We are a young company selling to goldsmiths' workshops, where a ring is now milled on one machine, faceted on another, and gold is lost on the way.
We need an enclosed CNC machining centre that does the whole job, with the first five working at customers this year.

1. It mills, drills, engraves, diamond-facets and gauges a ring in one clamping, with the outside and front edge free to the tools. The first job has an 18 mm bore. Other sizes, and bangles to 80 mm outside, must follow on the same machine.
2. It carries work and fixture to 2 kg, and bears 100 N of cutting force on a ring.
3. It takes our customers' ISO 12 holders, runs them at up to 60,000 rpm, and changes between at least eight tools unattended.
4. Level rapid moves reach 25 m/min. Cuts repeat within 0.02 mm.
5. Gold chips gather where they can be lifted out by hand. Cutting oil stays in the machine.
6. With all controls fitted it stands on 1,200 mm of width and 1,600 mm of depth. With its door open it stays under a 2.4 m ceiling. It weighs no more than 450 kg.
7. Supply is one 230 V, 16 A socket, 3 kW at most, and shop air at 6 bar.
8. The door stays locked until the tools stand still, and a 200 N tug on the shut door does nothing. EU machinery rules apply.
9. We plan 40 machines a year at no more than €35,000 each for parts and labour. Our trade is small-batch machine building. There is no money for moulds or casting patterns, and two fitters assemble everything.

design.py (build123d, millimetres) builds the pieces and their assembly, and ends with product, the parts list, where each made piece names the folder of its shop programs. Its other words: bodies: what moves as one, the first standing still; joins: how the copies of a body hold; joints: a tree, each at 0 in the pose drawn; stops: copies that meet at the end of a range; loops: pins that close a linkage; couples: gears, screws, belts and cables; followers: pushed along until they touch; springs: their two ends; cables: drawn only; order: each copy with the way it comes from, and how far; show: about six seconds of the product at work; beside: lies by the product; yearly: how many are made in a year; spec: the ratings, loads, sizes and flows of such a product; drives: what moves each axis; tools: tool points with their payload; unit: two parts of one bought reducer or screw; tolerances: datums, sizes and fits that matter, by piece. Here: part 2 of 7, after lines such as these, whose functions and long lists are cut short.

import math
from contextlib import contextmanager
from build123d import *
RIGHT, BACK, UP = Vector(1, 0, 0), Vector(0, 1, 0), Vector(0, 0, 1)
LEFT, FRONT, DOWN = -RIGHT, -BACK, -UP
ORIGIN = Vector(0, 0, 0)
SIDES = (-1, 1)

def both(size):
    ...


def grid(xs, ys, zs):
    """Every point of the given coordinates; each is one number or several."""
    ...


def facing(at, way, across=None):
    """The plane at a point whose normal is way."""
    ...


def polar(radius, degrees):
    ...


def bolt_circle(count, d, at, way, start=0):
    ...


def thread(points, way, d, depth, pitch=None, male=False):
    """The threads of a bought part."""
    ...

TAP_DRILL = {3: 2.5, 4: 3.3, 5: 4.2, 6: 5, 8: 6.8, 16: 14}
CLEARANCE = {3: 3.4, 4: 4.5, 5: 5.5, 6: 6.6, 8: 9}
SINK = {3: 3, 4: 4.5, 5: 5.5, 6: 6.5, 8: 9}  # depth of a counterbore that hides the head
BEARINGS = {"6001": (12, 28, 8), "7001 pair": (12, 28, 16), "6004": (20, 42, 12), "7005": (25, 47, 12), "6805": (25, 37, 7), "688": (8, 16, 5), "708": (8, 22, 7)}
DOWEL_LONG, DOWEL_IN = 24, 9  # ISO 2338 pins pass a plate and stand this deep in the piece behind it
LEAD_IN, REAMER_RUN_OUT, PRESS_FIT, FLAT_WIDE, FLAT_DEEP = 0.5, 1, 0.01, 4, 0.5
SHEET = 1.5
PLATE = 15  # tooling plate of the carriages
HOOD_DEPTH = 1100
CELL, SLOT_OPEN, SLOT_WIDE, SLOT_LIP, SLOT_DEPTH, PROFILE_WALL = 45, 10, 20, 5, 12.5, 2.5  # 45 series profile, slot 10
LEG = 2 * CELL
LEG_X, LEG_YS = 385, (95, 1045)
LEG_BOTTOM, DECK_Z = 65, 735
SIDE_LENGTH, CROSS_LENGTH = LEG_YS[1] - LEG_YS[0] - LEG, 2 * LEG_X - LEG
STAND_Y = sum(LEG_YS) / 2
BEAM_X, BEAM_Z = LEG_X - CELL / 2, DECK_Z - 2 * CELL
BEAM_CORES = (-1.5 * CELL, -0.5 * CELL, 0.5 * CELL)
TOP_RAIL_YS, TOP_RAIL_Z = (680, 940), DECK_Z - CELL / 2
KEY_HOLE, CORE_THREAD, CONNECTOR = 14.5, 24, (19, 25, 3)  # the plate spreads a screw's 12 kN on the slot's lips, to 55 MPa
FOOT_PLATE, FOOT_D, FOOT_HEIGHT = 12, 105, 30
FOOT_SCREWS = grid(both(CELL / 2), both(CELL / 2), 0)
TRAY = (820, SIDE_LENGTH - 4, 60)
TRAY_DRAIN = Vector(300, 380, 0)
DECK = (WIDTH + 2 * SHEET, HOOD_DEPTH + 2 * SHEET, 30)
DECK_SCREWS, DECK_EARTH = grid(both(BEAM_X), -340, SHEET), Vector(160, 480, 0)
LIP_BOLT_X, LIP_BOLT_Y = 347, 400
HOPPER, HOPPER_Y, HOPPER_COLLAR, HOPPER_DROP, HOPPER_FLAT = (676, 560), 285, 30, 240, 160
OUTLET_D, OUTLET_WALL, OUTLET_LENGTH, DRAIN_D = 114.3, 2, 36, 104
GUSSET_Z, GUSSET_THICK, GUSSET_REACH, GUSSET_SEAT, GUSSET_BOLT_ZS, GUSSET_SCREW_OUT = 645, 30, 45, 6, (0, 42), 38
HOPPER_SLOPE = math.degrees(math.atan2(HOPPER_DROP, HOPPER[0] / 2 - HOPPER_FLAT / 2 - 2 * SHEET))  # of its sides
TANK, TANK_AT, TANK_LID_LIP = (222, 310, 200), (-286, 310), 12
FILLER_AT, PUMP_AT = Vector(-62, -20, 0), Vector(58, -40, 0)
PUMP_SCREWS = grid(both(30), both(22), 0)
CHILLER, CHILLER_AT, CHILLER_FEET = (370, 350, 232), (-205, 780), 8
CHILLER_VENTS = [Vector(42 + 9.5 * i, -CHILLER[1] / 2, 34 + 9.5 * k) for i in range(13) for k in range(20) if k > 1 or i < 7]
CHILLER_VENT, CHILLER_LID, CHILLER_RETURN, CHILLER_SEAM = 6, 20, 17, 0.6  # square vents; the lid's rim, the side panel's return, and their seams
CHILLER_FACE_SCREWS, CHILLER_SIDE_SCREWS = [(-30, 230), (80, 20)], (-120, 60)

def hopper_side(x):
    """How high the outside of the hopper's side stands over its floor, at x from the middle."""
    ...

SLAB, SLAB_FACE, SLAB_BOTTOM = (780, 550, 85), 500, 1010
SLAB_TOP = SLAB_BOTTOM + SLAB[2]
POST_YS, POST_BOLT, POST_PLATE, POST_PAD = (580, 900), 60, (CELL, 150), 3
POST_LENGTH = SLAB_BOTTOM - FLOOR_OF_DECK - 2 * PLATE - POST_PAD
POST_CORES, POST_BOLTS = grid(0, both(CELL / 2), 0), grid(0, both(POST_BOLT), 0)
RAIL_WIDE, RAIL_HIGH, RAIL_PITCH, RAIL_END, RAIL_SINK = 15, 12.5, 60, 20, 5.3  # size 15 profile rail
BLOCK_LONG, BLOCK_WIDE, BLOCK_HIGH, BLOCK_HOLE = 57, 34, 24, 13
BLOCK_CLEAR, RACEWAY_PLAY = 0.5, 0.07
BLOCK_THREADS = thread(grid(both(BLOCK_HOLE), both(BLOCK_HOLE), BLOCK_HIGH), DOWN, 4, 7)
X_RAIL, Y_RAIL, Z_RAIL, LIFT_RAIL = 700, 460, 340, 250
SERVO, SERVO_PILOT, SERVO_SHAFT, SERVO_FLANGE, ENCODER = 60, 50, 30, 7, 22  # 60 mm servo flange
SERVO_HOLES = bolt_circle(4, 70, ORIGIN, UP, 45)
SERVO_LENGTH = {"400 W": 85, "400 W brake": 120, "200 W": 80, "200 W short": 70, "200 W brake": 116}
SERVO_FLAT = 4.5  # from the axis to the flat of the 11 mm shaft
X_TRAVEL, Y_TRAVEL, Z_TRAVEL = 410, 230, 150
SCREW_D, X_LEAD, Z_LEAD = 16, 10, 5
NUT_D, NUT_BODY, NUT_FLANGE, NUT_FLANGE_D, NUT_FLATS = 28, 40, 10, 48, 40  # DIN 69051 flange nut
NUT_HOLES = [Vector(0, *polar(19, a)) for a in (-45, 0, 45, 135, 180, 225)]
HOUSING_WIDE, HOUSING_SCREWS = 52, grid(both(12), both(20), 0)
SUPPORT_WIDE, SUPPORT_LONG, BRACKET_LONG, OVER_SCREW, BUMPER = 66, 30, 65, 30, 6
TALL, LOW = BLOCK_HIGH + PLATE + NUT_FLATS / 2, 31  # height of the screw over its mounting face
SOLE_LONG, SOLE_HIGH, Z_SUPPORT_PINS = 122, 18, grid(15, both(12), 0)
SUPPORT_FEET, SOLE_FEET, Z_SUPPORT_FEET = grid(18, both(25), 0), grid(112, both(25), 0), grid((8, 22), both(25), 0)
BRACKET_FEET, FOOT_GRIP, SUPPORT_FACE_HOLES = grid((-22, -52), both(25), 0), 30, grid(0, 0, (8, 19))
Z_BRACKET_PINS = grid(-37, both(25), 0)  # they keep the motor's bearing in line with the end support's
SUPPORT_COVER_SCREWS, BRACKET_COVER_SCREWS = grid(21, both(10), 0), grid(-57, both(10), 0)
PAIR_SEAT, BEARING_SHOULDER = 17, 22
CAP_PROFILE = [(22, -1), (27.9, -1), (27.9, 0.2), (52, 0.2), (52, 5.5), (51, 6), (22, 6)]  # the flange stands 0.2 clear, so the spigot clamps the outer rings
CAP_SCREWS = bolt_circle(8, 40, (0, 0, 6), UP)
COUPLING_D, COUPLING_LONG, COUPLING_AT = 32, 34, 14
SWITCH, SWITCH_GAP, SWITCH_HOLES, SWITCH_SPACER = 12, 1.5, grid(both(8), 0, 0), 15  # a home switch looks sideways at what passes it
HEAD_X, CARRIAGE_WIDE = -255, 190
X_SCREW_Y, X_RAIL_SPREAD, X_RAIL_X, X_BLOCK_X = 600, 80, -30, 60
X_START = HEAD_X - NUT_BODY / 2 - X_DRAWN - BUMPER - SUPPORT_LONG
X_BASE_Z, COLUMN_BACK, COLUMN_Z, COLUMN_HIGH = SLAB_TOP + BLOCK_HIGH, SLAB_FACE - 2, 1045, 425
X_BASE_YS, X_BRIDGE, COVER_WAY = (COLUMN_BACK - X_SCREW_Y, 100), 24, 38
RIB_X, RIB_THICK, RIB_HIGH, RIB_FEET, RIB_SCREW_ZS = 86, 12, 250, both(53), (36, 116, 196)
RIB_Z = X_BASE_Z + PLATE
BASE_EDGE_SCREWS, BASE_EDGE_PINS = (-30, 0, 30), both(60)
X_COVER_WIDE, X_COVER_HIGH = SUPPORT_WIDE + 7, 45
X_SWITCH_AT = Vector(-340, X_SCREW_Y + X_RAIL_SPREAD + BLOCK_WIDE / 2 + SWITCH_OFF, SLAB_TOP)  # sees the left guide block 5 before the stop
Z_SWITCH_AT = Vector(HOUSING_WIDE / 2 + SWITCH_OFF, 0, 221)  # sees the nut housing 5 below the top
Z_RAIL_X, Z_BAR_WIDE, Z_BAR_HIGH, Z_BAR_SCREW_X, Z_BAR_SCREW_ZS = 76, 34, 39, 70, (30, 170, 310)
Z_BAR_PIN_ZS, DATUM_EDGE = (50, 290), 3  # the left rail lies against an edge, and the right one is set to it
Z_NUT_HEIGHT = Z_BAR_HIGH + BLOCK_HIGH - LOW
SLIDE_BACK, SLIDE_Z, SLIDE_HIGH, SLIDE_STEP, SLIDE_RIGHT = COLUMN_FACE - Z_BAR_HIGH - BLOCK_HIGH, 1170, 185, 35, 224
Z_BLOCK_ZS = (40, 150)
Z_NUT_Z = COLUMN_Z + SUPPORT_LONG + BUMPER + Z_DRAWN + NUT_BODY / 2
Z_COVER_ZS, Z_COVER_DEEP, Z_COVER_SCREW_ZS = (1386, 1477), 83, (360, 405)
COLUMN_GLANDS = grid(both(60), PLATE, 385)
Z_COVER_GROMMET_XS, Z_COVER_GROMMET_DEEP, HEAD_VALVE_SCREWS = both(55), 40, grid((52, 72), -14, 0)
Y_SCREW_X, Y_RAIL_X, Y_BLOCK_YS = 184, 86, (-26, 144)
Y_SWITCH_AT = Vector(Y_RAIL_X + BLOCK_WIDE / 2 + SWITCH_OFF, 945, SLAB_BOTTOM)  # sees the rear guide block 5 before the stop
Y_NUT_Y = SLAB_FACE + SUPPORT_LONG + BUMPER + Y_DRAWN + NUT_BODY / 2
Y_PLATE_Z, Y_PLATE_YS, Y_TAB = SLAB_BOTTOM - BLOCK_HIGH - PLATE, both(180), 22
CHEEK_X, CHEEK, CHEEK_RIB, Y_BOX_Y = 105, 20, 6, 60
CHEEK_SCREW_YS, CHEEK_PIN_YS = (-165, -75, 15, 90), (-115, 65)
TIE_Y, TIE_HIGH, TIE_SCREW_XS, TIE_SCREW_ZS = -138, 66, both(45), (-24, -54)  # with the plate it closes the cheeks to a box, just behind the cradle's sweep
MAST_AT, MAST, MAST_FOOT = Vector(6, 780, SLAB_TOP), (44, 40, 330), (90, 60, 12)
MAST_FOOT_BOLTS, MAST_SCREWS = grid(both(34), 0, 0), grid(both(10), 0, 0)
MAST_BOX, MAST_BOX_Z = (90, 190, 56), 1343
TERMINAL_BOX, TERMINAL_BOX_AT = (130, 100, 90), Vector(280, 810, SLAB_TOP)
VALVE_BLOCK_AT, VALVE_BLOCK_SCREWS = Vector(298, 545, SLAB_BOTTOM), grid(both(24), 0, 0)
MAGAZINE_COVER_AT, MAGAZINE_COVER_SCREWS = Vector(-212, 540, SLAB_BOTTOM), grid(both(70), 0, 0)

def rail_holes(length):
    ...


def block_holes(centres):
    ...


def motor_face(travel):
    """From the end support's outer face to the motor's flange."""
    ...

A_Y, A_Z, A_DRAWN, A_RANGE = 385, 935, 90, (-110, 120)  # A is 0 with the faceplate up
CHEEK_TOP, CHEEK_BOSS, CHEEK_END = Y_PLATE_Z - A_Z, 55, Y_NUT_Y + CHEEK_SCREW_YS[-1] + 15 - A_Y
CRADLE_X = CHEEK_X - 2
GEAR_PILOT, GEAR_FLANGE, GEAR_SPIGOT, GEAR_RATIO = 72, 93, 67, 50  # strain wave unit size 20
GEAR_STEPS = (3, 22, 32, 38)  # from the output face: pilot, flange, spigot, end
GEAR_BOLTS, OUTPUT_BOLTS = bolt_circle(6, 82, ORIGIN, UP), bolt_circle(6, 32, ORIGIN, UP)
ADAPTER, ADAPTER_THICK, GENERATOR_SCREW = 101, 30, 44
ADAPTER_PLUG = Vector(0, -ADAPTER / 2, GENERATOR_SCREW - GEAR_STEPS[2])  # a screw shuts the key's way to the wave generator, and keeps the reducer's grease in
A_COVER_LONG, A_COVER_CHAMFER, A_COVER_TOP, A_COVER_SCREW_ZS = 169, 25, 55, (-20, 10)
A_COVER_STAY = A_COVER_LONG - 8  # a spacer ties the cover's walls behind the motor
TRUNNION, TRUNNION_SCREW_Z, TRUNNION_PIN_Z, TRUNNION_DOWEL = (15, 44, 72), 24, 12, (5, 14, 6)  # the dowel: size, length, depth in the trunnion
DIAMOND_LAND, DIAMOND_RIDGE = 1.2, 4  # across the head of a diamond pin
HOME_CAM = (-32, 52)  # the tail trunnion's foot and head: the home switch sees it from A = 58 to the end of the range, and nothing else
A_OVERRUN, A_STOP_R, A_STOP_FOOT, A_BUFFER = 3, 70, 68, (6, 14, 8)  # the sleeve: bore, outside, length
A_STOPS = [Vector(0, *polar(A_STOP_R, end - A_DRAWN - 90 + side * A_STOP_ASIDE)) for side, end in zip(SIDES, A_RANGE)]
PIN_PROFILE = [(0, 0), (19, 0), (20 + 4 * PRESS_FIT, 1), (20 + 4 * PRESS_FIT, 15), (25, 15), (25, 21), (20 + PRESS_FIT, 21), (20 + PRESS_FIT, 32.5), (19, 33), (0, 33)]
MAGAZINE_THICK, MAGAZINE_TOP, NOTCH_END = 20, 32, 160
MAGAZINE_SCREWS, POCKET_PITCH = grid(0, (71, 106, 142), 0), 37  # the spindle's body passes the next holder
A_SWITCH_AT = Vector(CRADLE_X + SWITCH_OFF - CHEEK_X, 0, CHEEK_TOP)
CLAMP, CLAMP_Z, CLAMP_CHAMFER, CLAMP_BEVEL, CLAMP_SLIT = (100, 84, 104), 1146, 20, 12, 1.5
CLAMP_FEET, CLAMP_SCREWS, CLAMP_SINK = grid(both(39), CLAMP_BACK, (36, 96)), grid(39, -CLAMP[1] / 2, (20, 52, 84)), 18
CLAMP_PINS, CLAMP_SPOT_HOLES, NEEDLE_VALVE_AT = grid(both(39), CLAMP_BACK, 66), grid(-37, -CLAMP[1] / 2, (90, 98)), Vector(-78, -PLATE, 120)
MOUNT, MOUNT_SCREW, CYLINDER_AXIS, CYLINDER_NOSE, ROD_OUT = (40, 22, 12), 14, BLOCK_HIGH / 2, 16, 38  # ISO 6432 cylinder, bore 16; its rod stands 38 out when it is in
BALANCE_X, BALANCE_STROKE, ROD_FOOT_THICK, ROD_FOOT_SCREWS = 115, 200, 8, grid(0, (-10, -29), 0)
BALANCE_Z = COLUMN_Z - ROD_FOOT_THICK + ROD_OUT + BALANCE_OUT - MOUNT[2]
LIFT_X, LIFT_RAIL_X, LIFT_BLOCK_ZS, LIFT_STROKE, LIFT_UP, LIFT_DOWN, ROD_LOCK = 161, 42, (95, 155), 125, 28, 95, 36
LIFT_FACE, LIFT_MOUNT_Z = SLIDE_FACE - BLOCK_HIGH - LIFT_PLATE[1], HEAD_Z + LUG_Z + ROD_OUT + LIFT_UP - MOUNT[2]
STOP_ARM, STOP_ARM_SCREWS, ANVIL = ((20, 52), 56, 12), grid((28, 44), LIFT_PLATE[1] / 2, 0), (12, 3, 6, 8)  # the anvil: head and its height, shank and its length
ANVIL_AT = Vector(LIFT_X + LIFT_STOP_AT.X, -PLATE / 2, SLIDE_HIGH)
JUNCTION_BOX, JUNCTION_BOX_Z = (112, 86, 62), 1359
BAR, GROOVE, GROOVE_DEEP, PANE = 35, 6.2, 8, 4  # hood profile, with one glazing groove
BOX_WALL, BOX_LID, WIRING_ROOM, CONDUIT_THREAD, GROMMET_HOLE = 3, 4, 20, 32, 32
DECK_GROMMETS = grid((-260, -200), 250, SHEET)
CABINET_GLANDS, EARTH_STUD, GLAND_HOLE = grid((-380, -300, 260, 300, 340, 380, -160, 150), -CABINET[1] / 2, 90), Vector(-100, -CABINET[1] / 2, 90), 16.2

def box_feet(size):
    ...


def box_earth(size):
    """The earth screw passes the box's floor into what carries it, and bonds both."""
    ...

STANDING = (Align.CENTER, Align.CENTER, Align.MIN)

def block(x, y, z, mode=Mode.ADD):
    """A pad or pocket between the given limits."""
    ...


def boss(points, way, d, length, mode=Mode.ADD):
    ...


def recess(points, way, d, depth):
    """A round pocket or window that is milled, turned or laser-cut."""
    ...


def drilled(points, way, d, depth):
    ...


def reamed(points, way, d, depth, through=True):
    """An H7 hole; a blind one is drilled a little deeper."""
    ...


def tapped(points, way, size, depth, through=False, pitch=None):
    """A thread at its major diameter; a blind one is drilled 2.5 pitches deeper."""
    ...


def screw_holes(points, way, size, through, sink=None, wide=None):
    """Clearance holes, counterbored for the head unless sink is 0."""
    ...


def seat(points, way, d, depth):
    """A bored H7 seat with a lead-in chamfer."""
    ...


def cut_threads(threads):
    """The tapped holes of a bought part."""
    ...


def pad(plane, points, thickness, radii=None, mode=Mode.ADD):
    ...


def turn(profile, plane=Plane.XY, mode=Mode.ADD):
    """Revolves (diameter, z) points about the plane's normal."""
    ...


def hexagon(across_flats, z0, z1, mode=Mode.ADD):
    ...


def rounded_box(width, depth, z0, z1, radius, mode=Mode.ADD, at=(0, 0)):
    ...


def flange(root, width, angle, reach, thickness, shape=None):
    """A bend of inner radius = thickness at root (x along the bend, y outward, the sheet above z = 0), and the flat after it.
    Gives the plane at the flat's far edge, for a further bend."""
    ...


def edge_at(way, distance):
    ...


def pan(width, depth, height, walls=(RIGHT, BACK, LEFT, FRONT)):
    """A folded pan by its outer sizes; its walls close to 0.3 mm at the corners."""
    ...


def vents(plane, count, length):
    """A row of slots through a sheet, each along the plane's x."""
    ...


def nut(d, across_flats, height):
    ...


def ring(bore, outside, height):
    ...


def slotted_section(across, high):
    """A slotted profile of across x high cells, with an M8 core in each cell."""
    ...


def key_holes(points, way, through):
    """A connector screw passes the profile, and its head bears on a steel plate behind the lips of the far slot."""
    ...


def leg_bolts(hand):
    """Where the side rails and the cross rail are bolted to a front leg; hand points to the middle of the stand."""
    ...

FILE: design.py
def leg(hand):
    side, cross = leg_bolts(hand)
    with BuildPart() as part:
        extrude(slotted_section(2, 2), amount=DECK_Z - LEG_BOTTOM, dir=UP)
        key_holes(side, BACK, LEG)
        key_holes(cross, RIGHT * hand, LEG)
        tapped(FOOT_SCREWS, UP, 8, CORE_THREAD)
    return part.part


def make_left_leg():
    return leg(1)


def make_right_leg():
    return leg(-1)


def stand_rail(across, high, length, cores, key_holes_at=()):
    """A length of profile along z about its middle, with the cores tapped at both ends."""
    with BuildPart() as part:
        extrude(slotted_section(across, high), amount=length / 2, dir=UP, both=True)
        for way in (UP, DOWN):
            tapped([core - way * (length / 2) for core in cores], way, 8, CORE_THREAD)
        if key_holes_at:
            key_holes(key_holes_at, LEFT, CELL)
    return part.part


def beam_bolts(side):
    return grid(CELL / 2, TOP_RAIL_Z - BEAM_Z, [side * (STAND_Y - y) for y in TOP_RAIL_YS])


def make_left_beam():
    return stand_rail(1, 4, SIDE_LENGTH, grid(0, BEAM_CORES, 0), beam_bolts(-1))


def make_right_beam():
    return stand_rail(1, 4, SIDE_LENGTH, grid(0, BEAM_CORES, 0), beam_bolts(1))


def make_shelf_rail():
    return stand_rail(2, 1, SIDE_LENGTH, grid(both(CELL / 2), 0, 0))


def make_cross_rail():
    return stand_rail(1, 1, CROSS_LENGTH, [ORIGIN])


def make_slot_nut():
    flank = [(4.8, -0.5), (4.8, -SLOT_LIP), (9.5, -SLOT_LIP), (9.5, -7.8), (6.3, -11)]
    with BuildPart() as part:
        pad(Plane.XZ.offset(-10), flank + [(-x, z) for x, z in reversed(flank)], 20)
        recess([ORIGIN], DOWN, 8, 11)
    return part.part


def make_connector_plate():
    with BuildPart() as part:
        rounded_box(*CONNECTOR[:2], 0, CONNECTOR[2], 2)
        recess([ORIGIN], UP, 8.4, CONNECTOR[2])
    return part.part


def make_foot_plate():
    with BuildPart() as part:
        rounded_box(LEG, LEG, 0, FOOT_PLATE, 3)
        screw_holes(FOOT_SCREWS, UP, 8, FOOT_PLATE, 7)
        tapped([ORIGIN], UP, 16, FOOT_PLATE, through=True)
    return part.part


def make_foot_pad():
    with BuildPart() as part:
        with BuildSketch(Plane.XZ):
            with BuildLine():
                rim = Polyline((18, FOOT_HEIGHT), (8, FOOT_HEIGHT), (8, 12), (0, 12), (0, 0), (FOOT_D / 2, 0), (FOOT_D / 2, 8))
                RadiusArc(rim @ 0, rim @ 1, 42)
            make_face()
        revolve(axis=Axis.Z)
    return part.part


def make_foot_stem():
    with BuildPart() as part:
        boss([(0, 0, 12)], UP, 16, 98)
        hexagon(19, FOOT_HEIGHT, 38)
    return part.part


def make_foot_nut():
    return nut(16, 24, 8)


def gusset_top(out):
    """Where the hopper's side lies on the gusset, at that distance from the leg."""
    return Vector(out, 0, DECK_Z - HOPPER_COLLAR - HOPPER_DROP + hopper_side(LEG_X - CELL - out) - GUSSET_Z)


def into_hopper(side):
    """Square to that side of the hopper."""
    up, out = polar(1, HOPPER_SLOPE)
    return Vector(-side * out, 0, up)


def make_gusset():
    """It braces a front leg to the hopper, whose welded box is the front cross member."""
    tip, head = gusset_top(GUSSET_REACH), gusset_top(5)
    with BuildPart() as part:
        pad(Plane.XZ.offset(-GUSSET_THICK / 2), [(0, -30), (8, -30), (tip.X, 13), (tip.X, tip.Z), (head.X, head.Z), (0, head.Z)], GUSSET_THICK)
        screw_holes(grid(GUSSET_REACH, 0, GUSSET_BOLT_ZS), LEFT, 8, GUSSET_REACH, GUSSET_REACH - GUSSET_SEAT)
        tapped([gusset_top(GUSSET_SCREW_OUT)], -into_hopper(-1), 8, 15.5)
    return part.part


def trough(wide, deep, high):
    """Floor, front and back; the sides are welded on."""
    block(both(wide / 2 - SHEET), both(deep / 2 - 2 * SHEET), (0, SHEET))
    for way in (BACK, FRONT):
        flange(edge_at(way, deep / 2 - 2 * SHEET), wide - 2 * SHEET, 90, high - 2 * SHEET, SHEET)


def trough_side(deep, high):
    with BuildPart() as part:
        pad(Plane.XY, [(-deep / 2, 0), (deep / 2, 0), (deep / 2, high), (-deep / 2, high)], SHEET, {0: 2 * SHEET, 1: 2 * SHEET})
    return part.part


def make_tray():
    with BuildPart() as part:
        trough(*TRAY)
        recess([TRAY_DRAIN], UP, GLAND_HOLE, SHEET)
    return part.part


def make_tray_side():
    return trough_side(*TRAY[1:])


def make_drain_cock():
    """Its seal and its passage are left out"""
    with BuildPart() as part:
        turn([(0, -30), (9, -30), (9, -22), (13, -22), (13, -9), (16, -9), (16, 0), (24, 0), (22, 1.2), (9, 1.2), (9, -6), (0, -6)])
    return part.part


def lip_bolts():
    """The bolts through the deck's lip into the hood's base rails, as (points, way)."""
    z = SHEET + BAR / 2
    return [(grid(both(LIP_BOLT_X), -way.Y * DECK[1] / 2, z), way) for way in (BACK, FRONT)] + [(grid(-way.X * DECK[0] / 2, both(LIP_BOLT_Y), z), way) for way in (RIGHT, LEFT)]


def make_deck():
    middle = HOOD_DEPTH / 2
    front, back = BAR + 5 - middle, HOPPER_Y + HOPPER[1] / 2 - 5 - middle
    with BuildPart() as part:
        pan(*DECK)
        rounded_box(HOPPER[0] - 20, back - front, 0, SHEET, 10, Mode.SUBTRACT, (0, (front + back) / 2))
        recess(DECK_SCREWS + [Vector(x, y + end - middle, SHEET) for x in both(BEAM_X) for y in POST_YS for end in both(POST_BOLT)], DOWN, CLEARANCE[8], SHEET)
        recess(DECK_GROMMETS, DOWN, GROMMET_HOLE, SHEET)
        recess([DECK_EARTH], UP, CLEARANCE[6], SHEET)
        for points, way in lip_bolts():
            recess(points, way, CLEARANCE[6], SHEET)
    return part.part


def make_hopper():
    flat, bend, gap = HOPPER_FLAT / 2, 2 * SHEET, 0.3
    with BuildPart() as part:
        block(both(flat), both(flat), (0, SHEET))
        for way in (RIGHT, BACK, LEFT, FRONT):
            across, along = HOPPER if way.X else HOPPER[::-1]
            run, rise = across / 2 - flat - bend, HOPPER_DROP
            slope = math.degrees(math.atan2(rise, run))
            reach, top = math.hypot(run, rise), along / 2 - bend - gap
            collar = flange(edge_at(way, flat), HOPPER_FLAT, slope, reach, SHEET, [(-flat, 0), (flat, 0), (top, reach), (-top, reach)])
            flange(collar, 2 * top, 90 - slope, HOPPER_COLLAR - bend, SHEET)
        recess([ORIGIN], UP, DRAIN_D, SHEET)
        for side in SIDES:
            x = LEG_X - CELL - GUSSET_SCREW_OUT
            recess([Vector(side * x, LEG_YS[0] - CELL / 2 - HOPPER_Y, hopper_side(x)) - into_hopper(side)], into_hopper(side), CLEARANCE[8], SHEET + 2)
    return part.part


def make_outlet():
    return ring(OUTLET_D - 2 * OUTLET_WALL, OUTLET_D, OUTLET_LENGTH)


def make_chip_basket():
    with BuildPart() as part:
        turn([(0, -38), (98, -38), (DRAIN_D - 1, 0), (124, 0), (124, 1), (DRAIN_D - 3, 1), (96, -37), (0, -37)])
        recess(bolt_circle(8, 60, (0, 0, -38), UP), UP, 12, 1)
    return part.part


def make_tank():
    with BuildPart() as part:
        trough(*TANK)
    return part.part


def make_tank_side():
    return trough_side(*TANK[1:])


def make_tank_lid():
    """Drawn upside down, as it is folded."""
    with BuildPart() as part:
        pan(TANK[0] + 4 * SHEET, TANK[1] + 4 * SHEET, TANK_LID_LIP)
        recess([Vector(-FILLER_AT.X, FILLER_AT.Y, 0)], UP, 50, SHEET)
        pump = Vector(-PUMP_AT.X, PUMP_AT.Y, 0)
        recess([pump], UP, 42, SHEET)
        recess([pump + p for p in PUMP_SCREWS], UP, CLEARANCE[4], SHEET)
    return part.part


def make_filler_neck():
    with BuildPart() as part:
        turn([(44, -8), (49, -8), (50.8, -SHEET), (50, -SHEET), (50, 0), (72, 0), (72, 26), (44, 26)])
    return part.part


def make_filler_cap():
    with BuildPart() as part:
        turn([(0, 14), (44, 14), (44, 26), (52, 26), (52, 54), (44, 58), (0, 58)])
    return part.part


def make_coolant_pump():
    """Doses the oil that air carries to the nozzles. It is used once: what drips through the basket stays in the tray until it is drained."""
    with BuildPart() as part:
        rounded_box(76, 60, 0, 44, 6)
        boss([ORIGIN], DOWN, 12, 170)
        boss([DOWN * 170], DOWN, 36, 25)
        boss([(0, -30, 22)], FRONT, 14, 18)
        boss([(-18, 0, 44)], UP, 20, 16)
        cut_threads(thread(PUMP_SCREWS, UP, 4, 9))
    return part.part


def make_chiller_case():
    width, depth, height = CHILLER
    rim, corner = CHILLER_FEET + height - CHILLER_LID, width / 2 - CHILLER_RETURN
    with BuildPart() as part:
        rounded_box(width, depth, CHILLER_FEET, CHILLER_FEET + height, 3)
        block((30, 170), (SHEET - depth / 2, 30 - depth / 2), (24, 226), Mode.SUBTRACT)
        with Locations(*CHILLER_VENTS):
            Box(CHILLER_VENT, 2 * SHEET, CHILLER_VENT, mode=Mode.SUBTRACT)
        with BuildSketch(Plane.XY.offset(rim)):
            Rectangle(width + 2, depth + 2)
            RectangleRounded(width - 2 * CHILLER_SEAM, depth - 2 * CHILLER_SEAM, 3 - CHILLER_SEAM, mode=Mode.SUBTRACT)
        extrude(amount=CHILLER_SEAM, mode=Mode.SUBTRACT)
        block((corner, corner + CHILLER_SEAM), (-depth / 2, CHILLER_SEAM - depth / 2), (CHILLER_FEET, rim), Mode.SUBTRACT)
        boss(grid(both(width / 2 - 25), both(depth / 2 - 25), 0), UP, 30, CHILLER_FEET)
        boss([(-85, -depth / 2, 205)], FRONT, 26, 3)  # gauge
        boss([(x, -depth / 2, z) for x, z in CHILLER_FACE_SCREWS], FRONT, 8, 2.5)
        boss(grid(width / 2, CHILLER_SIDE_SCREWS, 2 * CHILLER_FEET), RIGHT, 8, 2.5)
    return part.part


def make_chiller_condenser():
    with BuildPart() as part:
        block((30, 170), (3 - CHILLER[1] / 2, 30 - CHILLER[1] / 2), (24, 226))
    return part.part


def make_chiller_port():
    with BuildPart() as part:
        turn([(0, 0), (26, 0), (26, 8), (18, 10), (18, 22), (0, 22)])
    return part.part


def make_air_regulator():
    with BuildPart() as part:
        block((-44, 0), both(20), (-14, 14))
        block((-4, 0), both(12), (14, 66))
        boss([(-26, -20, 0)], FRONT, 14, 8)  # G1/4 inlet from the shop's compressor; its thread is left out
        boss([(-26, 20, 0)], BACK, 14, 8)
        recess([(0, 0, 56)], LEFT, CLEARANCE[8], 4)
    return part.part


def make_dump_valve():
    """Behind the regulator."""
    with BuildPart() as part:
        block((-44, -4), (28, 68), both(14))
        block((-37, -15), (34, 62), (14, 44))
        boss([(-26, 48, -14)], DOWN, 16, 30)
    return part.part


def make_air_bowl():
    with BuildPart() as part:
        turn([(0, -100), (10, -100), (10, -94), (26, -92), (30, -84), (32, -14), (0, -14)], Plane((-26, 0, 0)))
    return part.part


def make_air_knob():
    with BuildPart() as part:
        turn([(0, 14), (18, 14), (16, 36), (0, 36)], Plane((-26, 0, 0)))
    return part.part


def make_pedal_base():
    with BuildPart() as part:
        rounded_box(70, 228, 0, 12, 10, at=(0, 114))
        boss([(0, 224, 30)], BACK, 22, 22)
        block(both(30), (216, 224), (12, 46))
    return part.part


def make_pedal_treadle():
    with BuildPart() as part:
        pad(Plane.YZ.offset(-33), [(24, 26), (24, 38), (128, 44), (128, 12), (110, 12)], 66, {1: 5})
    return part.part


def make_pedal_cover():
    with BuildPart() as part:
        pad(Plane.YZ.offset(-35), [(128, 12), (128, 52), (180, 62), (216, 62), (216, 12)], 70, {1: 4, 2: 20, 3: 6})
        block(both(12), (192, 210), (60, 64))  # cord clamp
        boss(grid(both(28), 138, 52), UP, 5, 3.5)
    return part.part


# ---------------------------------------------------------------- granite and its posts
def slab_inserts():
    """The steel inserts bonded into the slab, from the middle of its lower front edge."""
    top = lambda points: [Vector(p.X, p.Y - SLAB_FACE, SLAB[2]) for p in points]
    under = lambda points: [Vector(p.X, p.Y - SLAB_FACE, 0) for p in points]
    feet = lambda travel: SUPPORT_FEET + SOLE_FEET + [p + RIGHT * motor_face(travel) for p in BRACKET_FEET]
    return (thread(top(grid([X_RAIL_X + x for x in rail_holes(X_RAIL)], [X_SCREW_Y + y for y in both(X_RAIL_SPREAD)], 0)), DOWN, 4, 12)
            + thread(top([p + Vector(X_START, X_SCREW_Y, 0) for p in feet(X_TRAVEL)] + [MAST_AT + p for p in MAST_FOOT_BOLTS] + [TERMINAL_BOX_AT + box_earth(TERMINAL_BOX)]), DOWN, 6, 18)
            + thread(top([X_SWITCH_AT + p for p in SWITCH_HOLES]), DOWN, 3, 9) + thread(under([Y_SWITCH_AT + BACK * p.X for p in SWITCH_HOLES]), UP, 3, 9)
            + thread(top([TERMINAL_BOX_AT + p for p in box_feet(TERMINAL_BOX)]), DOWN, 4, 12)
            + thread(under(grid(both(Y_RAIL_X), [SLAB_FACE + Y_RAIL / 2 + y for y in rail_holes(Y_RAIL)], 0)), UP, 4, 12)
            + thread(under([Vector(Y_SCREW_X + p.Y, SLAB_FACE + p.X, 0) for p in feet(Y_TRAVEL)]), UP, 6, 18)
            + thread(under([VALVE_BLOCK_AT + p for p in VALVE_BLOCK_SCREWS] + [MAGAZINE_COVER_AT + p for p in MAGAZINE_COVER_SCREWS]), UP, 4, 12)
            + thread(under(grid(both(BEAM_X), [y + end for y in POST_YS for end in both(POST_BOLT)], 0)), UP, 8, 18))


def make_granite_slab():
    with BuildPart() as part:
        block(both(SLAB[0] / 2), (0, SLAB[1]), (0, SLAB[2]))
        chamfer(part.edges(), 1.5)
        cut_threads(slab_inserts())
    return part.part


def make_post():
    return stand_rail(1, 2, POST_LENGTH, POST_CORES)


def make_post_plate():
    with BuildPart() as part:
        rounded_box(*POST_PLATE, 0, PLATE, 3)
        screw_holes(POST_CORES, UP, 8, PLATE)
        screw_holes(POST_BOLTS, UP, 8, PLATE, 0)
    return part.part


def make_isolation_pad():
    with BuildPart() as part:
        rounded_box(*POST_PLATE, 0, POST_PAD, 3)
        recess(POST_BOLTS, UP, CLEARANCE[8], POST_PAD)
    return part.part


# ---------------------------------------------------------------- guides, servos and ball screws
def rail_section(clear=0, play=0):
    """A block bears on the rail's four slanted raceways, and stands clear of its flanks and top."""
    half, top, under, over = RAIL_WIDE / 2 + clear, RAIL_HIGH + clear, 7 + clear - play, 1 + 2 * clear - play
    flank = [(half, 0), (half, 3), (half - 2, 5), (half - 2, under), (half, under + 2), (half, top - over), (half - over, top)]
    return flank + [(-y, z) for y, z in reversed(flank)]


def guide_rail(length):
    holes = grid(rail_holes(length), 0, RAIL_HIGH)
    with BuildPart() as part:
        pad(Plane.YZ.offset(-length / 2), rail_section(), length)
        recess(holes, DOWN, 7.5, RAIL_SINK)
        recess(holes, DOWN, CLEARANCE[4], RAIL_HIGH)
    return part.part


def make_x_rail():
    return guide_rail(X_RAIL)


def make_y_rail():
    return guide_rail(Y_RAIL)


def make_z_rail():
    return guide_rail(Z_RAIL)


def make_lift_rail():
    return guide_rail(LIFT_RAIL)


def make_guide_block():
    with BuildPart() as part:
        block(both(20), both(BLOCK_WIDE / 2), (4.5, BLOCK_HIGH))
        block(both(BLOCK_LONG / 2), both(BLOCK_WIDE / 2 - 0.5), (4.5, BLOCK_HIGH - 1))
        pad(Plane.YZ.offset(-BLOCK_LONG / 2), rail_section(BLOCK_CLEAR, RACEWAY_PLAY), BLOCK_LONG, mode=Mode.SUBTRACT)
        cut_threads(BLOCK_THREADS)
    return part.part


def servo_outline():
    """The square frame, with its corners cut away for the screws."""
    side = [(SERVO / 2, -17), (SERVO / 2, 17), (26.5, 20.5), (20.5, 20.5), (20.5, 26.5)]
    return [p for turn_by in (1, 1j, -1, -1j) for p in [((complex(*q) * turn_by).real, (complex(*q) * turn_by).imag) for q in side]]


def servo_case(kind):
    body, shaft = SERVO_LENGTH[kind] - ENCODER, 14 if "400" in kind else 11
    with BuildPart() as part:
        rounded_box(SERVO, SERVO, -SERVO_FLANGE, 0, 4)
        pad(Plane.XY.offset(-body), servo_outline(), body - SERVO_FLANGE)
        boss([ORIGIN], UP, SERVO_PILOT, 3)
        recess(SERVO_HOLES, DOWN, CLEARANCE[4], SERVO_FLANGE)
        recess([(0, 0, 3)], DOWN, shaft + 0.06, body + 3)
        recess([(0, 0, -9.95)], DOWN, 30.6, body - 19.9)
    return part.part


def servo_encoder(kind):
    length = SERVO_LENGTH[kind]
    with BuildPart() as part:
        pad(Plane.XY.offset(-length), servo_outline(), ENCODER)
        for x in both(8.5):
            block((x - 7, x + 7), (SERVO / 2, SERVO / 2 + 11), (3 - length, ENCODER - 2 - length))
    return part.part


def servo_rotor(kind):
    body, shaft = SERVO_LENGTH[kind] - ENCODER, 14 if "400" in kind else 11
    with BuildPart() as part:
        turn([(0, 1 - body), (shaft, 1 - body), (shaft, 10 - body), (30, 10 - body), (30, -10), (shaft, -10), (shaft, SERVO_SHAFT - 0.5), (shaft - 1, SERVO_SHAFT), (0, SERVO_SHAFT)])
        if shaft == 11:
            block((SERVO_FLAT, shaft), both(shaft), (6, SERVO_SHAFT), Mode.SUBTRACT)
    return part.part


def ball_screw(travel):
    """Along z from the end support's outer face: locknut thread, fixed journal, ball track, floating journal, coupling seat.
    The track's groove is left out"""
    end = motor_face(travel)
    with BuildPart() as part:
        turn([(0, -12), (12, -12), (12, PAIR_SEAT), (SCREW_D, PAIR_SEAT), (SCREW_D, end - 62), (12 + PRESS_FIT, end - 62), (12 + PRESS_FIT, end - 50), (10, end - 50), (10, end - 32), (0, end - 32)])
    return part.part


def make_x_ball_screw():
    return ball_screw(X_TRAVEL)


def make_y_ball_screw():
    return ball_screw(Y_TRAVEL)


def make_z_ball_screw():
    return ball_screw(Z_TRAVEL)


def make_ball_nut():
    shoulder = NUT_BODY / 2
    with BuildPart() as part:
        boss([(shoulder, 0, 0)], RIGHT, NUT_FLANGE_D, NUT_FLANGE)
        block((0, NUT_BODY), both(NUT_FLANGE_D), both(NUT_FLATS / 2 - 0.2), Mode.INTERSECT)
        boss([(-shoulder, 0, 0)], RIGHT, NUT_D - 0.03, NUT_BODY)
        recess([(-shoulder, 0, 0)], RIGHT, SCREW_D + 0.06, NUT_BODY + NUT_FLANGE)
        recess([p + RIGHT * shoulder for p in NUT_HOLES], RIGHT, CLEARANCE[5], NUT_FLANGE)
    return part.part


def nut_housing(height):
    """On its mounting face; the bore lies along x, height above it."""
    face = Vector(NUT_BODY / 2, 0, height)
    with BuildPart() as part:
        half, top = HOUSING_WIDE / 2, height + NUT_FLATS / 2
        pad(Plane.YZ.offset(-NUT_BODY / 2), [(-half, 0), (half, 0), (half, top - 6), (half - 6, top), (6 - half, top), (-half, top - 6)], NUT_BODY)
        seat([face], LEFT, NUT_D, NUT_BODY)
        tapped([face + p for p in NUT_HOLES], LEFT, 5, 12)
        tapped(HOUSING_SCREWS, UP, 5, 12)
    return part.part


def make_nut_housing():
    return nut_housing(NUT_FLATS / 2)


def make_z_nut_housing():
    return nut_housing(Z_NUT_HEIGHT)


def support_feet(feet, cover_screws, height):
    """On granite the screws come from above, and a cover is screwed on top; on the column they come from behind."""
    top = UP * (height + OVER_SCREW)
    if height == TALL:
        screw_holes([p + top for p in feet], DOWN, 6, top.Z, top.Z - FOOT_GRIP)
        tapped([p + top for p in cover_screws], DOWN, 4, 8)
    else:
        tapped(feet, UP, 6, 14)


def end_support(height):
    centre, top = Vector(0, 0, height), height + OVER_SCREW
    with BuildPart() as part:
        if height == TALL:
            pad(Plane.XZ.offset(-SUPPORT_WIDE / 2), [(0, 0), (SOLE_LONG, 0), (SOLE_LONG, SOLE_HIGH), (SUPPORT_LONG, SOLE_HIGH), (SUPPORT_LONG, top), (0, top)], SUPPORT_WIDE, {3: 9})
            screw_holes([p + UP * SOLE_HIGH for p in SOLE_FEET], DOWN, 6, SOLE_HIGH)
            tapped(SUPPORT_FACE_HOLES, RIGHT, 5, 8)
        else:
            block((0, SUPPORT_LONG), both(SUPPORT_WIDE / 2), (0, top))
            reamed(Z_SUPPORT_PINS, UP, 6, DOWEL_IN + 1, through=False)
        seat([centre], RIGHT, BEARINGS["7001 pair"][1], PAIR_SEAT)
        recess([centre], RIGHT, BEARING_SHOULDER, SUPPORT_LONG)
        tapped(bolt_circle(8, 40, centre, RIGHT), RIGHT, 3, 8.5)
        support_feet(SUPPORT_FEET if height == TALL else Z_SUPPORT_FEET, SUPPORT_COVER_SCREWS, height)
    return part.part


def make_end_support():
    return end_support(TALL)


def make_z_end_support():
    return end_support(LOW)


def motor_bracket(height):
    centre = Vector(0, 0, height)
    with BuildPart() as part:
        block((-BRACKET_LONG, 0), both(SUPPORT_WIDE / 2), (0, height + OVER_SCREW))
        seat([centre], LEFT, SERVO_PILOT, 3.5)
        recess([centre], LEFT, COUPLING_D + 4, 49.5)
        seat([centre + LEFT * 49.5], LEFT, BEARINGS["6001"][1], 13.5)
        recess([centre], LEFT, BEARING_SHOULDER, BRACKET_LONG)
        rounded_box(34, 22, height, height + OVER_SCREW, 7, Mode.SUBTRACT, (-30, 0))  # window for the coupling's screws
        tapped(bolt_circle(4, 70, centre, LEFT, 45), LEFT, 4, 11)
        support_feet(BRACKET_FEET, BRACKET_COVER_SCREWS, height)
        if height == LOW:
            reamed(Z_BRACKET_PINS, UP, 6, DOWEL_IN + 1, through=False)
    return part.part


def make_motor_bracket():
    return motor_bracket(TALL)


def make_z_motor_bracket():
    return motor_bracket(LOW)


def make_bearing_cap():
    with BuildPart() as part:
        turn(CAP_PROFILE)
        screw_holes(CAP_SCREWS, DOWN, 3, 6)
    return part.part


def locknut(d, collar, outside, height):
    """A slotted bearing locknut, whose collar at z = 0 bears on the inner ring."""
    with BuildPart() as part:
        turn([(d, 0), (collar, 0), (collar, 0.5), (outside, 0.5), (outside, height), (d, height)])
        with PolarLocations(outside / 2, 4):
            Box(3, 4, height, align=STANDING, mode=Mode.SUBTRACT)
    return part.part


def make_screw_locknut():
    return locknut(12, 16.5, 20, 11)


def make_shaft_locknut():
    return locknut(25, 28.5, 38, 5.5)


def make_bumper():
    return ring(18, NUT_D, BUMPER)


def make_coupling():
    d, end = COUPLING_D, COUPLING_LONG
    with BuildPart() as part:
        turn([(14, 0), (d, 0), (d, 13), (d - 6, 13), (d - 6, end - 13), (d, end - 13), (d, end), (10, end), (10, 17), (14, 17)])
    return part.part


def make_home_switch():
    with BuildPart() as part:
        rounded_box(26, SWITCH, 0, SWITCH, 1)
        recess(SWITCH_HOLES, UP, CLEARANCE[3], SWITCH)
    return part.part


def make_switch_spacer():
    return ring(3.2, 7, SWITCH_SPACER)


# ---------------------------------------------------------------- X carriage and Z slide
def x_block_holes():
    return grid(block_holes(both(X_BLOCK_X)), block_holes(both(X_RAIL_SPREAD)), PLATE)


def make_x_base():
    half, (front, back) = CARRIAGE_WIDE / 2, X_BASE_YS
    right = [(half, front), (half, -COVER_WAY), (X_BRIDGE, -COVER_WAY), (X_BRIDGE, COVER_WAY), (half, COVER_WAY), (half, back)]
    with BuildPart() as part:
        pad(Plane.XY, right + [(-x, y) for x, y in reversed(right)], PLATE, dict.fromkeys((2, 3, 8, 9), 7))
        screw_holes(x_block_holes(), DOWN, 4, PLATE)
        screw_holes(HOUSING_SCREWS + grid(both(RIB_X), RIB_FEET, 0), UP, 5, PLATE)
        tapped(grid(BASE_EDGE_SCREWS, front, PLATE / 2), BACK, 5, 12)
        reamed(grid(BASE_EDGE_PINS, front, PLATE / 2), BACK, 5, DOWEL_IN + 1, through=False)
    return part.part


def make_rib():
    (front, back), way, arch = X_BASE_YS, COVER_WAY + 2, 58
    with BuildPart() as part:
        pad(Plane.YZ.offset(-RIB_THICK / 2), [(front, 0), (-way, 0), (-way, arch), (way, arch), (way, 0), (back, 0), (back, 70), (front + 30, RIB_HIGH), (front, RIB_HIGH)], RIB_THICK, {2: 7, 3: 7})
        tapped(grid(0, RIB_FEET, 0), UP, 5, 12)
        tapped(grid(0, front, RIB_SCREW_ZS), BACK, 5, 12)
    return part.part


def column_screws():
    """From the front into ribs and base; from behind into the rail bars; from behind into end support and motor bracket."""
    front = grid(both(RIB_X), 0, [RIB_Z + z - COLUMN_Z for z in RIB_SCREW_ZS]) + grid(BASE_EDGE_SCREWS, 0, X_BASE_Z + PLATE / 2 - COLUMN_Z)
    feet = Z_SUPPORT_FEET + [p + RIGHT * motor_face(Z_TRAVEL) for p in BRACKET_FEET]
    return front, grid(both(Z_BAR_SCREW_X), PLATE, Z_BAR_SCREW_ZS), [Vector(p.Y, PLATE, p.X) for p in feet]


def column_pins():
    """From the front into the base; from behind into the rail bars; from behind into end support and motor bracket."""
    supports = Z_SUPPORT_PINS + [p + RIGHT * motor_face(Z_TRAVEL) for p in Z_BRACKET_PINS]
    return grid(BASE_EDGE_PINS, 0, X_BASE_Z + PLATE / 2 - COLUMN_Z), grid(both(Z_BAR_SCREW_X), PLATE, Z_BAR_PIN_ZS), [Vector(p.Y, PLATE, p.X) for p in supports]


def make_column():
    front, bars, feet = column_screws()
    with BuildPart() as part:
        block(both(CARRIAGE_WIDE / 2), (0, PLATE), (0, COLUMN_HIGH))
        screw_holes(front, BACK, 5, PLATE)
        screw_holes(bars, FRONT, 5, PLATE)
        screw_holes(feet, FRONT, 6, PLATE)
        for pins, way, d in zip(column_pins(), (BACK, FRONT, FRONT), (5, 5, 6)):
            reamed(pins, way, d, PLATE)
        tapped(COLUMN_GLANDS, FRONT, CONDUIT_THREAD, PLATE, through=True, pitch=1.5)
        tapped([Z_SWITCH_AT + UP * p.X for p in SWITCH_HOLES], BACK, 3, 8)
        for side in SIDES:
            tapped(grid(side * CARRIAGE_WIDE / 2, PLATE / 2, Z_COVER_SCREW_ZS), LEFT * side, 4, 9)
    return part.part


def rail_bar(side):
    """On the column's face, under the middle of its rail."""
    with BuildPart() as part:
        block(both(Z_BAR_WIDE / 2), (-Z_BAR_HIGH, 0), (0, Z_RAIL))
        tapped(grid(0, -Z_BAR_HIGH, [Z_RAIL / 2 + z for z in rail_holes(Z_RAIL)]), BACK, 4, 11)
        tapped(grid(side * (Z_BAR_SCREW_X - Z_RAIL_X), 0, Z_BAR_SCREW_ZS), FRONT, 5, 12)
        reamed(grid(side * (Z_BAR_SCREW_X - Z_RAIL_X), 0, Z_BAR_PIN_ZS), FRONT, 5, DOWEL_IN + 1, through=False)
        if side > 0:
            tapped(ROD_FOOT_SCREWS, UP, 5, 11)
        else:
            block((-Z_BAR_WIDE / 2, -RAIL_WIDE / 2), (-Z_BAR_HIGH - DATUM_EDGE, -Z_BAR_HIGH), (0, Z_RAIL))
    return part.part

def make_left_rail_bar():
    return rail_bar(-1)


def make_right_rail_bar():
    return rail_bar(1)


def make_x_cover():
    """Drawn upside down, about its middle."""
    length, bend = motor_face(X_TRAVEL), 2 * SHEET
    with BuildPart() as part:
        block(both(length / 2), both(X_COVER_WIDE / 2 - bend), (0, SHEET))
        for way in (BACK, FRONT):
            flange(edge_at(way, X_COVER_WIDE / 2 - bend), length, 90, X_COVER_HIGH - bend, SHEET)
        recess(x_cover_screws(), UP, CLEARANCE[4], SHEET)
    return part.part


def x_cover_screws():
    half = RIGHT * (motor_face(X_TRAVEL) / 2)
    return [p - half for p in SUPPORT_COVER_SCREWS] + [p + half for p in BRACKET_COVER_SCREWS]


def z_cover_screws(side):
    middle = sum(Z_COVER_ZS) / 2
    return grid(side * (CARRIAGE_WIDE / 2 + SHEET), [COLUMN_Z + z - middle for z in Z_COVER_SCREW_ZS], Z_COVER_DEEP - PLATE / 2)


def make_z_cover():
    """On its front face; y is up."""
    high = Z_COVER_ZS[1] - Z_COVER_ZS[0]
    with BuildPart() as part:
        pan(CARRIAGE_WIDE + 2 * SHEET, high, Z_COVER_DEEP, (RIGHT, BACK, LEFT))
        for side in SIDES:
            recess(z_cover_screws(side), LEFT * side, CLEARANCE[4], SHEET)
            vents(facing((side * CARRIAGE_WIDE / 2, 0, 36), RIGHT * side, UP), 6, 40)  # for the Z motor
        recess(grid(Z_COVER_GROMMET_XS, high / 2, Z_COVER_GROMMET_DEEP), FRONT, GROMMET_HOLE, SHEET)
        recess([Vector(-p.X, p.Y, 0) for p in HEAD_VALVE_SCREWS], UP, CLEARANCE[4], SHEET)
    return part.part


def make_head_valves():
    with BuildPart() as part:
        block(both(18), (-20, 30), (0, 20))
        for x in (-12, 0, 12):
            block((x - 5, x + 5), (-20, 44), (20, 42))
        cut_threads(thread(grid(both(10), 0, 0), UP, 4, 9))
    return part.part


def slide_screws():
    """The Z slide's holes by what they hold, on the face that the screws enter."""
    nut_z = Z_NUT_Z - SLIDE_Z
    return {"blocks": grid(block_holes(both(Z_RAIL_X)), -PLATE, block_holes(Z_BLOCK_ZS)),
            "nut": [Vector(p.Y, -PLATE, nut_z + p.X) for p in HOUSING_SCREWS],
            "balance": grid([BALANCE_X + x for x in both(MOUNT_SCREW)], -PLATE, BALANCE_Z + MOUNT[2] / 2 - SLIDE_Z),
            "clamp": [Vector(p.X, 0, CLAMP_Z + p.Z - SLIDE_Z) for p in CLAMP_FEET],
            "clamp pins": [Vector(p.X, 0, CLAMP_Z + p.Z - SLIDE_Z) for p in CLAMP_PINS],
            "lift blocks": grid(block_holes([LIFT_X + x for x in both(LIFT_RAIL_X)]), 0, block_holes(LIFT_BLOCK_ZS)),
            "lift": grid([LIFT_X + x for x in both(MOUNT_SCREW)], 0, LIFT_MOUNT_Z + MOUNT[2] / 2 - SLIDE_Z)}


def make_z_slide():
    half, holes = CARRIAGE_WIDE / 2, slide_screws()
    with BuildPart() as part:
        pad(Plane.XZ, [(-half, 0), (half, 0), (half, SLIDE_STEP), (SLIDE_RIGHT, SLIDE_STEP), (SLIDE_RIGHT, SLIDE_HIGH), (-half, SLIDE_HIGH)], PLATE, {2: 10})
        screw_holes(holes["blocks"] + holes["balance"], BACK, 4, PLATE)
        screw_holes(holes["nut"], BACK, 5, PLATE)
        screw_holes(holes["clamp"], FRONT, 6, PLATE)
        screw_holes(holes["lift blocks"] + holes["lift"], FRONT, 4, PLATE)
        reamed(holes["clamp pins"], FRONT, 5, PLATE)
        reamed([ANVIL_AT], DOWN, ANVIL[2], ANVIL[3] + 1, through=False)
        tapped([NEEDLE_VALVE_AT], BACK, 4, PLATE, through=True)
    return part.part


def y_block_holes():
    return grid(block_holes(both(Y_RAIL_X)), block_holes(Y_BLOCK_YS), 0)


def y_plate_screws():
    """From above: into the nut housing, into the cheeks and into their tie; and the cheeks' pins."""
    cheeks = both(CHEEK_X + CHEEK / 2)
    return [Vector(Y_SCREW_X + p.Y, p.X, PLATE) for p in HOUSING_SCREWS], grid(cheeks, CHEEK_SCREW_YS, PLATE), grid(TIE_SCREW_XS, TIE_Y, PLATE), grid(cheeks, CHEEK_PIN_YS, PLATE)


def make_y_plate():
    half, (front, back), tab = CHEEK_X + CHEEK, Y_PLATE_YS, Y_SCREW_X + 30
    housing, cheeks, tie, pins = y_plate_screws()
    with BuildPart() as part:
        pad(Plane.XY, [(-half, front), (half, front), (half, -Y_TAB), (tab, -Y_TAB), (tab, Y_TAB), (half, Y_TAB), (half, back), (-half, back)], PLATE, {2: 10, 5: 10})
        screw_holes(y_block_holes(), UP, 4, PLATE)
        screw_holes(housing, DOWN, 5, PLATE)
        screw_holes(cheeks + tie, DOWN, 6, PLATE)
        reamed(pins, DOWN, 6, PLATE)
        tapped([Vector(0, Y_BOX_Y - box_earth(JUNCTION_BOX).Y, 0)], UP, 6, PLATE, through=True)
        tapped([p + BACK * Y_BOX_Y for p in box_feet(JUNCTION_BOX)], UP, 4, 9)
    return part.part


def make_mast():
    with BuildPart() as part:
        block(both(MAST[0] / 2), both(MAST[1] / 2), (0, MAST[2]))
        tapped(MAST_SCREWS, UP, 6, 17)
        tapped([Vector(MAST[0] / 2, 0, MAST_BOX_Z - SLAB_TOP - MAST_FOOT[2] + p.Y) for p in box_feet(MAST_BOX)], LEFT, 4, 9)
        tapped([Vector(MAST[0] / 2, 0, MAST_BOX_Z - SLAB_TOP - MAST_FOOT[2] + box_earth(MAST_BOX).Y)], LEFT, 6, 14)
    return part.part


def make_mast_foot():
    with BuildPart() as part:
        rounded_box(*MAST_FOOT[:2], 0, MAST_FOOT[2], 3)
        screw_holes(MAST_SCREWS, UP, 6, MAST_FOOT[2])
        screw_holes(MAST_FOOT_BOLTS, UP, 6, MAST_FOOT[2], 0)
    return part.part


def make_valve_block():
    with BuildPart() as part:
        block(both(33), both(40), (0, 14))
        block(both(17), both(40), (14, 24))
        block(both(33), (-40, -12), (24, 60))
        boss(grid(both(15), -40, 42), FRONT, 16, 8)
        recess(VALVE_BLOCK_SCREWS, UP, CLEARANCE[4], 14)
    return part.part


def make_magazine_cover():
    """Under the slab; the magazine runs in beneath it. Drawn upside down, with its skirt on the right."""
    with BuildPart() as part:
        block(both(90), (-60, 60), (0, SHEET))
        flange(edge_at(RIGHT, 90), 120, 90, 25, SHEET)
        recess(MAGAZINE_COVER_SCREWS, UP, CLEARANCE[4], SHEET)
    return part.part


# ---------------------------------------------------------------- A axis
def cheek_joints(side):
    """The holes that join a cheek to the Y plate and to the tie."""
    behind, outside = Y_NUT_Y - A_Y, CHEEK + CHEEK_RIB * (side < 0)
    tapped(grid(side * CHEEK / 2, [behind + y for y in CHEEK_SCREW_YS], CHEEK_TOP), DOWN, 6, 19)
    reamed(grid(side * CHEEK / 2, [behind + y for y in CHEEK_PIN_YS], CHEEK_TOP), DOWN, 6, DOWEL_IN + 1, through=False)
    screw_holes(grid(side * outside, behind + TIE_Y, [CHEEK_TOP + z for z in TIE_SCREW_ZS]), LEFT * side, 6, outside, outside - CHEEK + SINK[6])


def make_left_cheek():
    """It takes all the sideways force, and is thicker behind the reducer."""
    r, notch, thick = CHEEK_BOSS, Vector(-CHEEK / 2, 0, MAGAZINE_TOP - MAGAZINE_THICK), CHEEK + CHEEK_RIB
    with BuildPart() as part:
        pad(Plane.YZ.offset(-thick), [(-r, 10 - r), (10 - r, -r), (r, -r), (CHEEK_END, -4), (CHEEK_END, CHEEK_TOP), (NOTCH_END, CHEEK_TOP), (NOTCH_END, notch.Z), (r, notch.Z),
                                      (r + 6, r - 14), (r + 6, r - 5), (r + 1, r), (10 - r, r), (-r, r - 10)], thick, {6: 7, 7: 7})
        block((-thick, -CHEEK), (-r, r + 8), both(r), Mode.SUBTRACT)
        seat([LEFT * CHEEK], RIGHT, GEAR_PILOT, CHEEK)
        tapped(bolt_circle(6, 82, LEFT * CHEEK, RIGHT), RIGHT, 5, 14)
        cheek_joints(-1)
        reamed(A_STOPS, LEFT, A_BUFFER[0], DOWEL_LONG - A_BUFFER[2], through=False)
        tapped([notch + p for p in MAGAZINE_SCREWS], DOWN, 5, 12.5)
    return part.part


def make_right_cheek():
    r = CHEEK_BOSS
    with BuildPart() as part:
        pad(Plane.YZ, [(-40, -30), (-15, -r), (r, -r), (CHEEK_END, -4), (CHEEK_END, CHEEK_TOP), (-40, CHEEK_TOP)], CHEEK)
        seat([RIGHT * CHEEK], LEFT, BEARINGS["6004"][1], 16)
        recess([RIGHT * CHEEK], LEFT, 37, CHEEK)
        cheek_joints(1)
        tapped([A_SWITCH_AT + BACK * p.X for p in SWITCH_HOLES], DOWN, 3, 8)
    return part.part


def make_cheek_tie():
    with BuildPart() as part:
        block(both(CHEEK_X), both(PLATE / 2), (-TIE_HIGH, 0))
        tapped(grid(TIE_SCREW_XS, 0, 0), DOWN, 6, 19)
        for side in SIDES:
            tapped(grid(side * CHEEK_X, 0, TIE_SCREW_ZS), LEFT * side, 6, 14)
    return part.part


def make_gear_case():
    pilot, flange_z, spigot, end = GEAR_STEPS
    with BuildPart() as part:
        turn([(55.06, pilot), (GEAR_PILOT - 0.03, pilot), (GEAR_PILOT - 0.03, flange_z), (GEAR_FLANGE, flange_z), (GEAR_FLANGE, spigot), (GEAR_SPIGOT - 0.03, spigot), (GEAR_SPIGOT - 0.03, end),
              (50.2, end), (50.2, 20.05), (55.06, 20.05), (55.06, 16.03), (62.06, 16.03), (62.06, 7.97), (55.06, 7.97)])
        recess([p + UP * flange_z for p in GEAR_BOLTS], UP, CLEARANCE[5], spigot - flange_z)
    return part.part


def make_gear_output():
    with BuildPart() as part:
        turn([(14, 0), (55, 0), (55, 8), (62, 8), (62, 16), (55, 16), (55, 20), (50, 20), (50, 37), (48.4, 37), (48.4, 20), (0, 20), (0, 4), (14, 4)])
        cut_threads(thread(OUTPUT_BOLTS, UP, 5, 13))
    return part.part


def make_wave_generator():
    with BuildPart() as part:
        turn([(11, 28), (48.3, 28), (48.3, 37), (22, 37), (22, 50), (11, 50)])
        cut_threads(thread([(0, -11, GENERATOR_SCREW)], BACK, 4, 6))
    return part.part


def adapter_cover_screws(side):
    return grid(side * ADAPTER / 2, A_COVER_SCREW_ZS, ADAPTER_THICK / 2)


def make_motor_adapter():
    """On the reducer's flange; y is up."""
    half, top = ADAPTER / 2, UP * ADAPTER_THICK
    with BuildPart() as part:
        block(both(half), both(half), (0, ADAPTER_THICK))
        chamfer(part.edges().filter_by(Axis.Z), 8)
        seat([ORIGIN], UP, GEAR_SPIGOT, 6.5)
        seat([top], DOWN, SERVO_PILOT, 3.5)
        recess([top], DOWN, 36, ADAPTER_THICK)
        screw_holes([p + top for p in GEAR_BOLTS], DOWN, 5, ADAPTER_THICK, 7)
        tapped([p + top for p in SERVO_HOLES], DOWN, 4, 11)
        tapped([ADAPTER_PLUG], BACK, 8, 14)
        drilled([ADAPTER_PLUG], BACK, TAP_DRILL[8], half - 16)  # for the wave generator's set screw
        for side in SIDES:
            tapped(adapter_cover_screws(side), LEFT * side, 4, 8.5)
    return part.part


def make_a_cover():
    """Drawn upside down; x runs from the cheek to the left."""
    half, bend, high = ADAPTER / 2 + SHEET, 2 * SHEET, 2 * A_COVER_TOP - 3
    top = A_COVER_LONG - A_COVER_CHAMFER
    with BuildPart() as part:
        block((0, top), both(half - bend), (0, SHEET))
        slope = flange(edge_at(RIGHT, top), 2 * (half - bend), 45, (A_COVER_CHAMFER - bend) * math.sqrt(2), SHEET)
        flange(slope, 2 * (half - bend), 45, high - A_COVER_CHAMFER, SHEET)
        for side in SIDES:
            wall = [(-top / 2, 0), (top / 2 + bend + 1.2, 0), (top / 2 + A_COVER_CHAMFER, A_COVER_CHAMFER - bend - 1.2), (top / 2 + A_COVER_CHAMFER, high - bend), (-top / 2, high - bend)]
            flange(Plane((top / 2, side * (half - bend), 0), x_dir=RIGHT * side, z_dir=UP), top, 90, high - bend, SHEET, [(side * x, y) for x, y in wall])
            recess(a_cover_screws(side) + [a_cover_stay(side)], FRONT * side, CLEARANCE[4], SHEET)
    return part.part


def a_cover_stay(side):
    return Vector(A_COVER_STAY, side * (ADAPTER / 2 + SHEET), A_COVER_TOP)


def make_cover_stay():
    return nut(4, 7, ADAPTER)


def a_cover_screws(side):
    return grid(CRADLE_X + GEAR_STEPS[2] + ADAPTER_THICK / 2 - CHEEK_X - CHEEK - 1, side * (ADAPTER / 2 + SHEET), [A_COVER_TOP - z for z in A_COVER_SCREW_ZS])


def trunnion(side):
    """On the A axis at its outer face."""
    thick, deep, high = TRUNNION
    inner = LEFT * side * thick
    with BuildPart() as part:
        block((0, inner.X), both(deep / 2), (-A_STOP_FOOT, high / 2) if side < 0 else HOME_CAM)
        screw_holes(grid(inner.X / 2, -deep / 2, both(TRUNNION_SCREW_Z)), BACK, 6, deep)
        reamed(grid(inner.X / 2, deep / 2, both(TRUNNION_PIN_Z)), FRONT, TRUNNION_DOWEL[0], TRUNNION_DOWEL[2] + 0.5, through=False)
        if side < 0:
            boss([ORIGIN], LEFT, 13.97, 3)
            screw_holes(bolt_circle(6, 32, inner, LEFT), LEFT, 5, thick)
        else:
            seat([ORIGIN], LEFT, 20, thick)
    return part.part


def make_drive_trunnion():
    return trunnion(-1)


def make_tail_trunnion():
    return trunnion(1)


def make_diamond_pin():
    """Each trunnion's second pin. Its head is relieved toward the first, so it only sets the angle"""
    d, length, out = TRUNNION_DOWEL
    with BuildPart() as part:
        turn([(0, 0), (d - 1, 0), (d, LEAD_IN), (d, out), (d + 2 * PRESS_FIT, out), (d + 2 * PRESS_FIT, length - LEAD_IN), (d - 1, length), (0, length)])
        for side in SIDES:
            pad(Plane.XY, [(-d / 2, side * DIAMOND_LAND / 2), (0, side * DIAMOND_RIDGE / 2), (d / 2, side * DIAMOND_LAND / 2), (d / 2, side * d), (-d / 2, side * d)], out, mode=Mode.SUBTRACT)
    return part.part


def make_a_buffer():
    return ring(*A_BUFFER)


def make_trunnion_pin():
    with BuildPart() as part:
        turn(PIN_PROFILE)
    return part.part


# ---------------------------------------------------------------- cradle and B axis
def belt_loop(big, small, distance, grow):
    """The taut outline round two circles, the big one at the origin and the small one along +x."""
    a, b = big / 2 + grow, small / 2 + grow
    angle = math.degrees(math.acos((a - b) / distance))
    p, q = Vector(polar(a, angle)), Vector(distance, 0) + Vector(polar(b, angle))
    with BuildSketch() as sketch:
        with BuildLine():
            Line(p, q)
            ThreePointArc(q, (distance + b, 0), (q.X, -q.Y))
            Line((q.X, -q.Y), (p.X, -p.Y))
            ThreePointArc((p.X, -p.Y), (-a, 0), p)
        make_face()
    return sketch.sketch
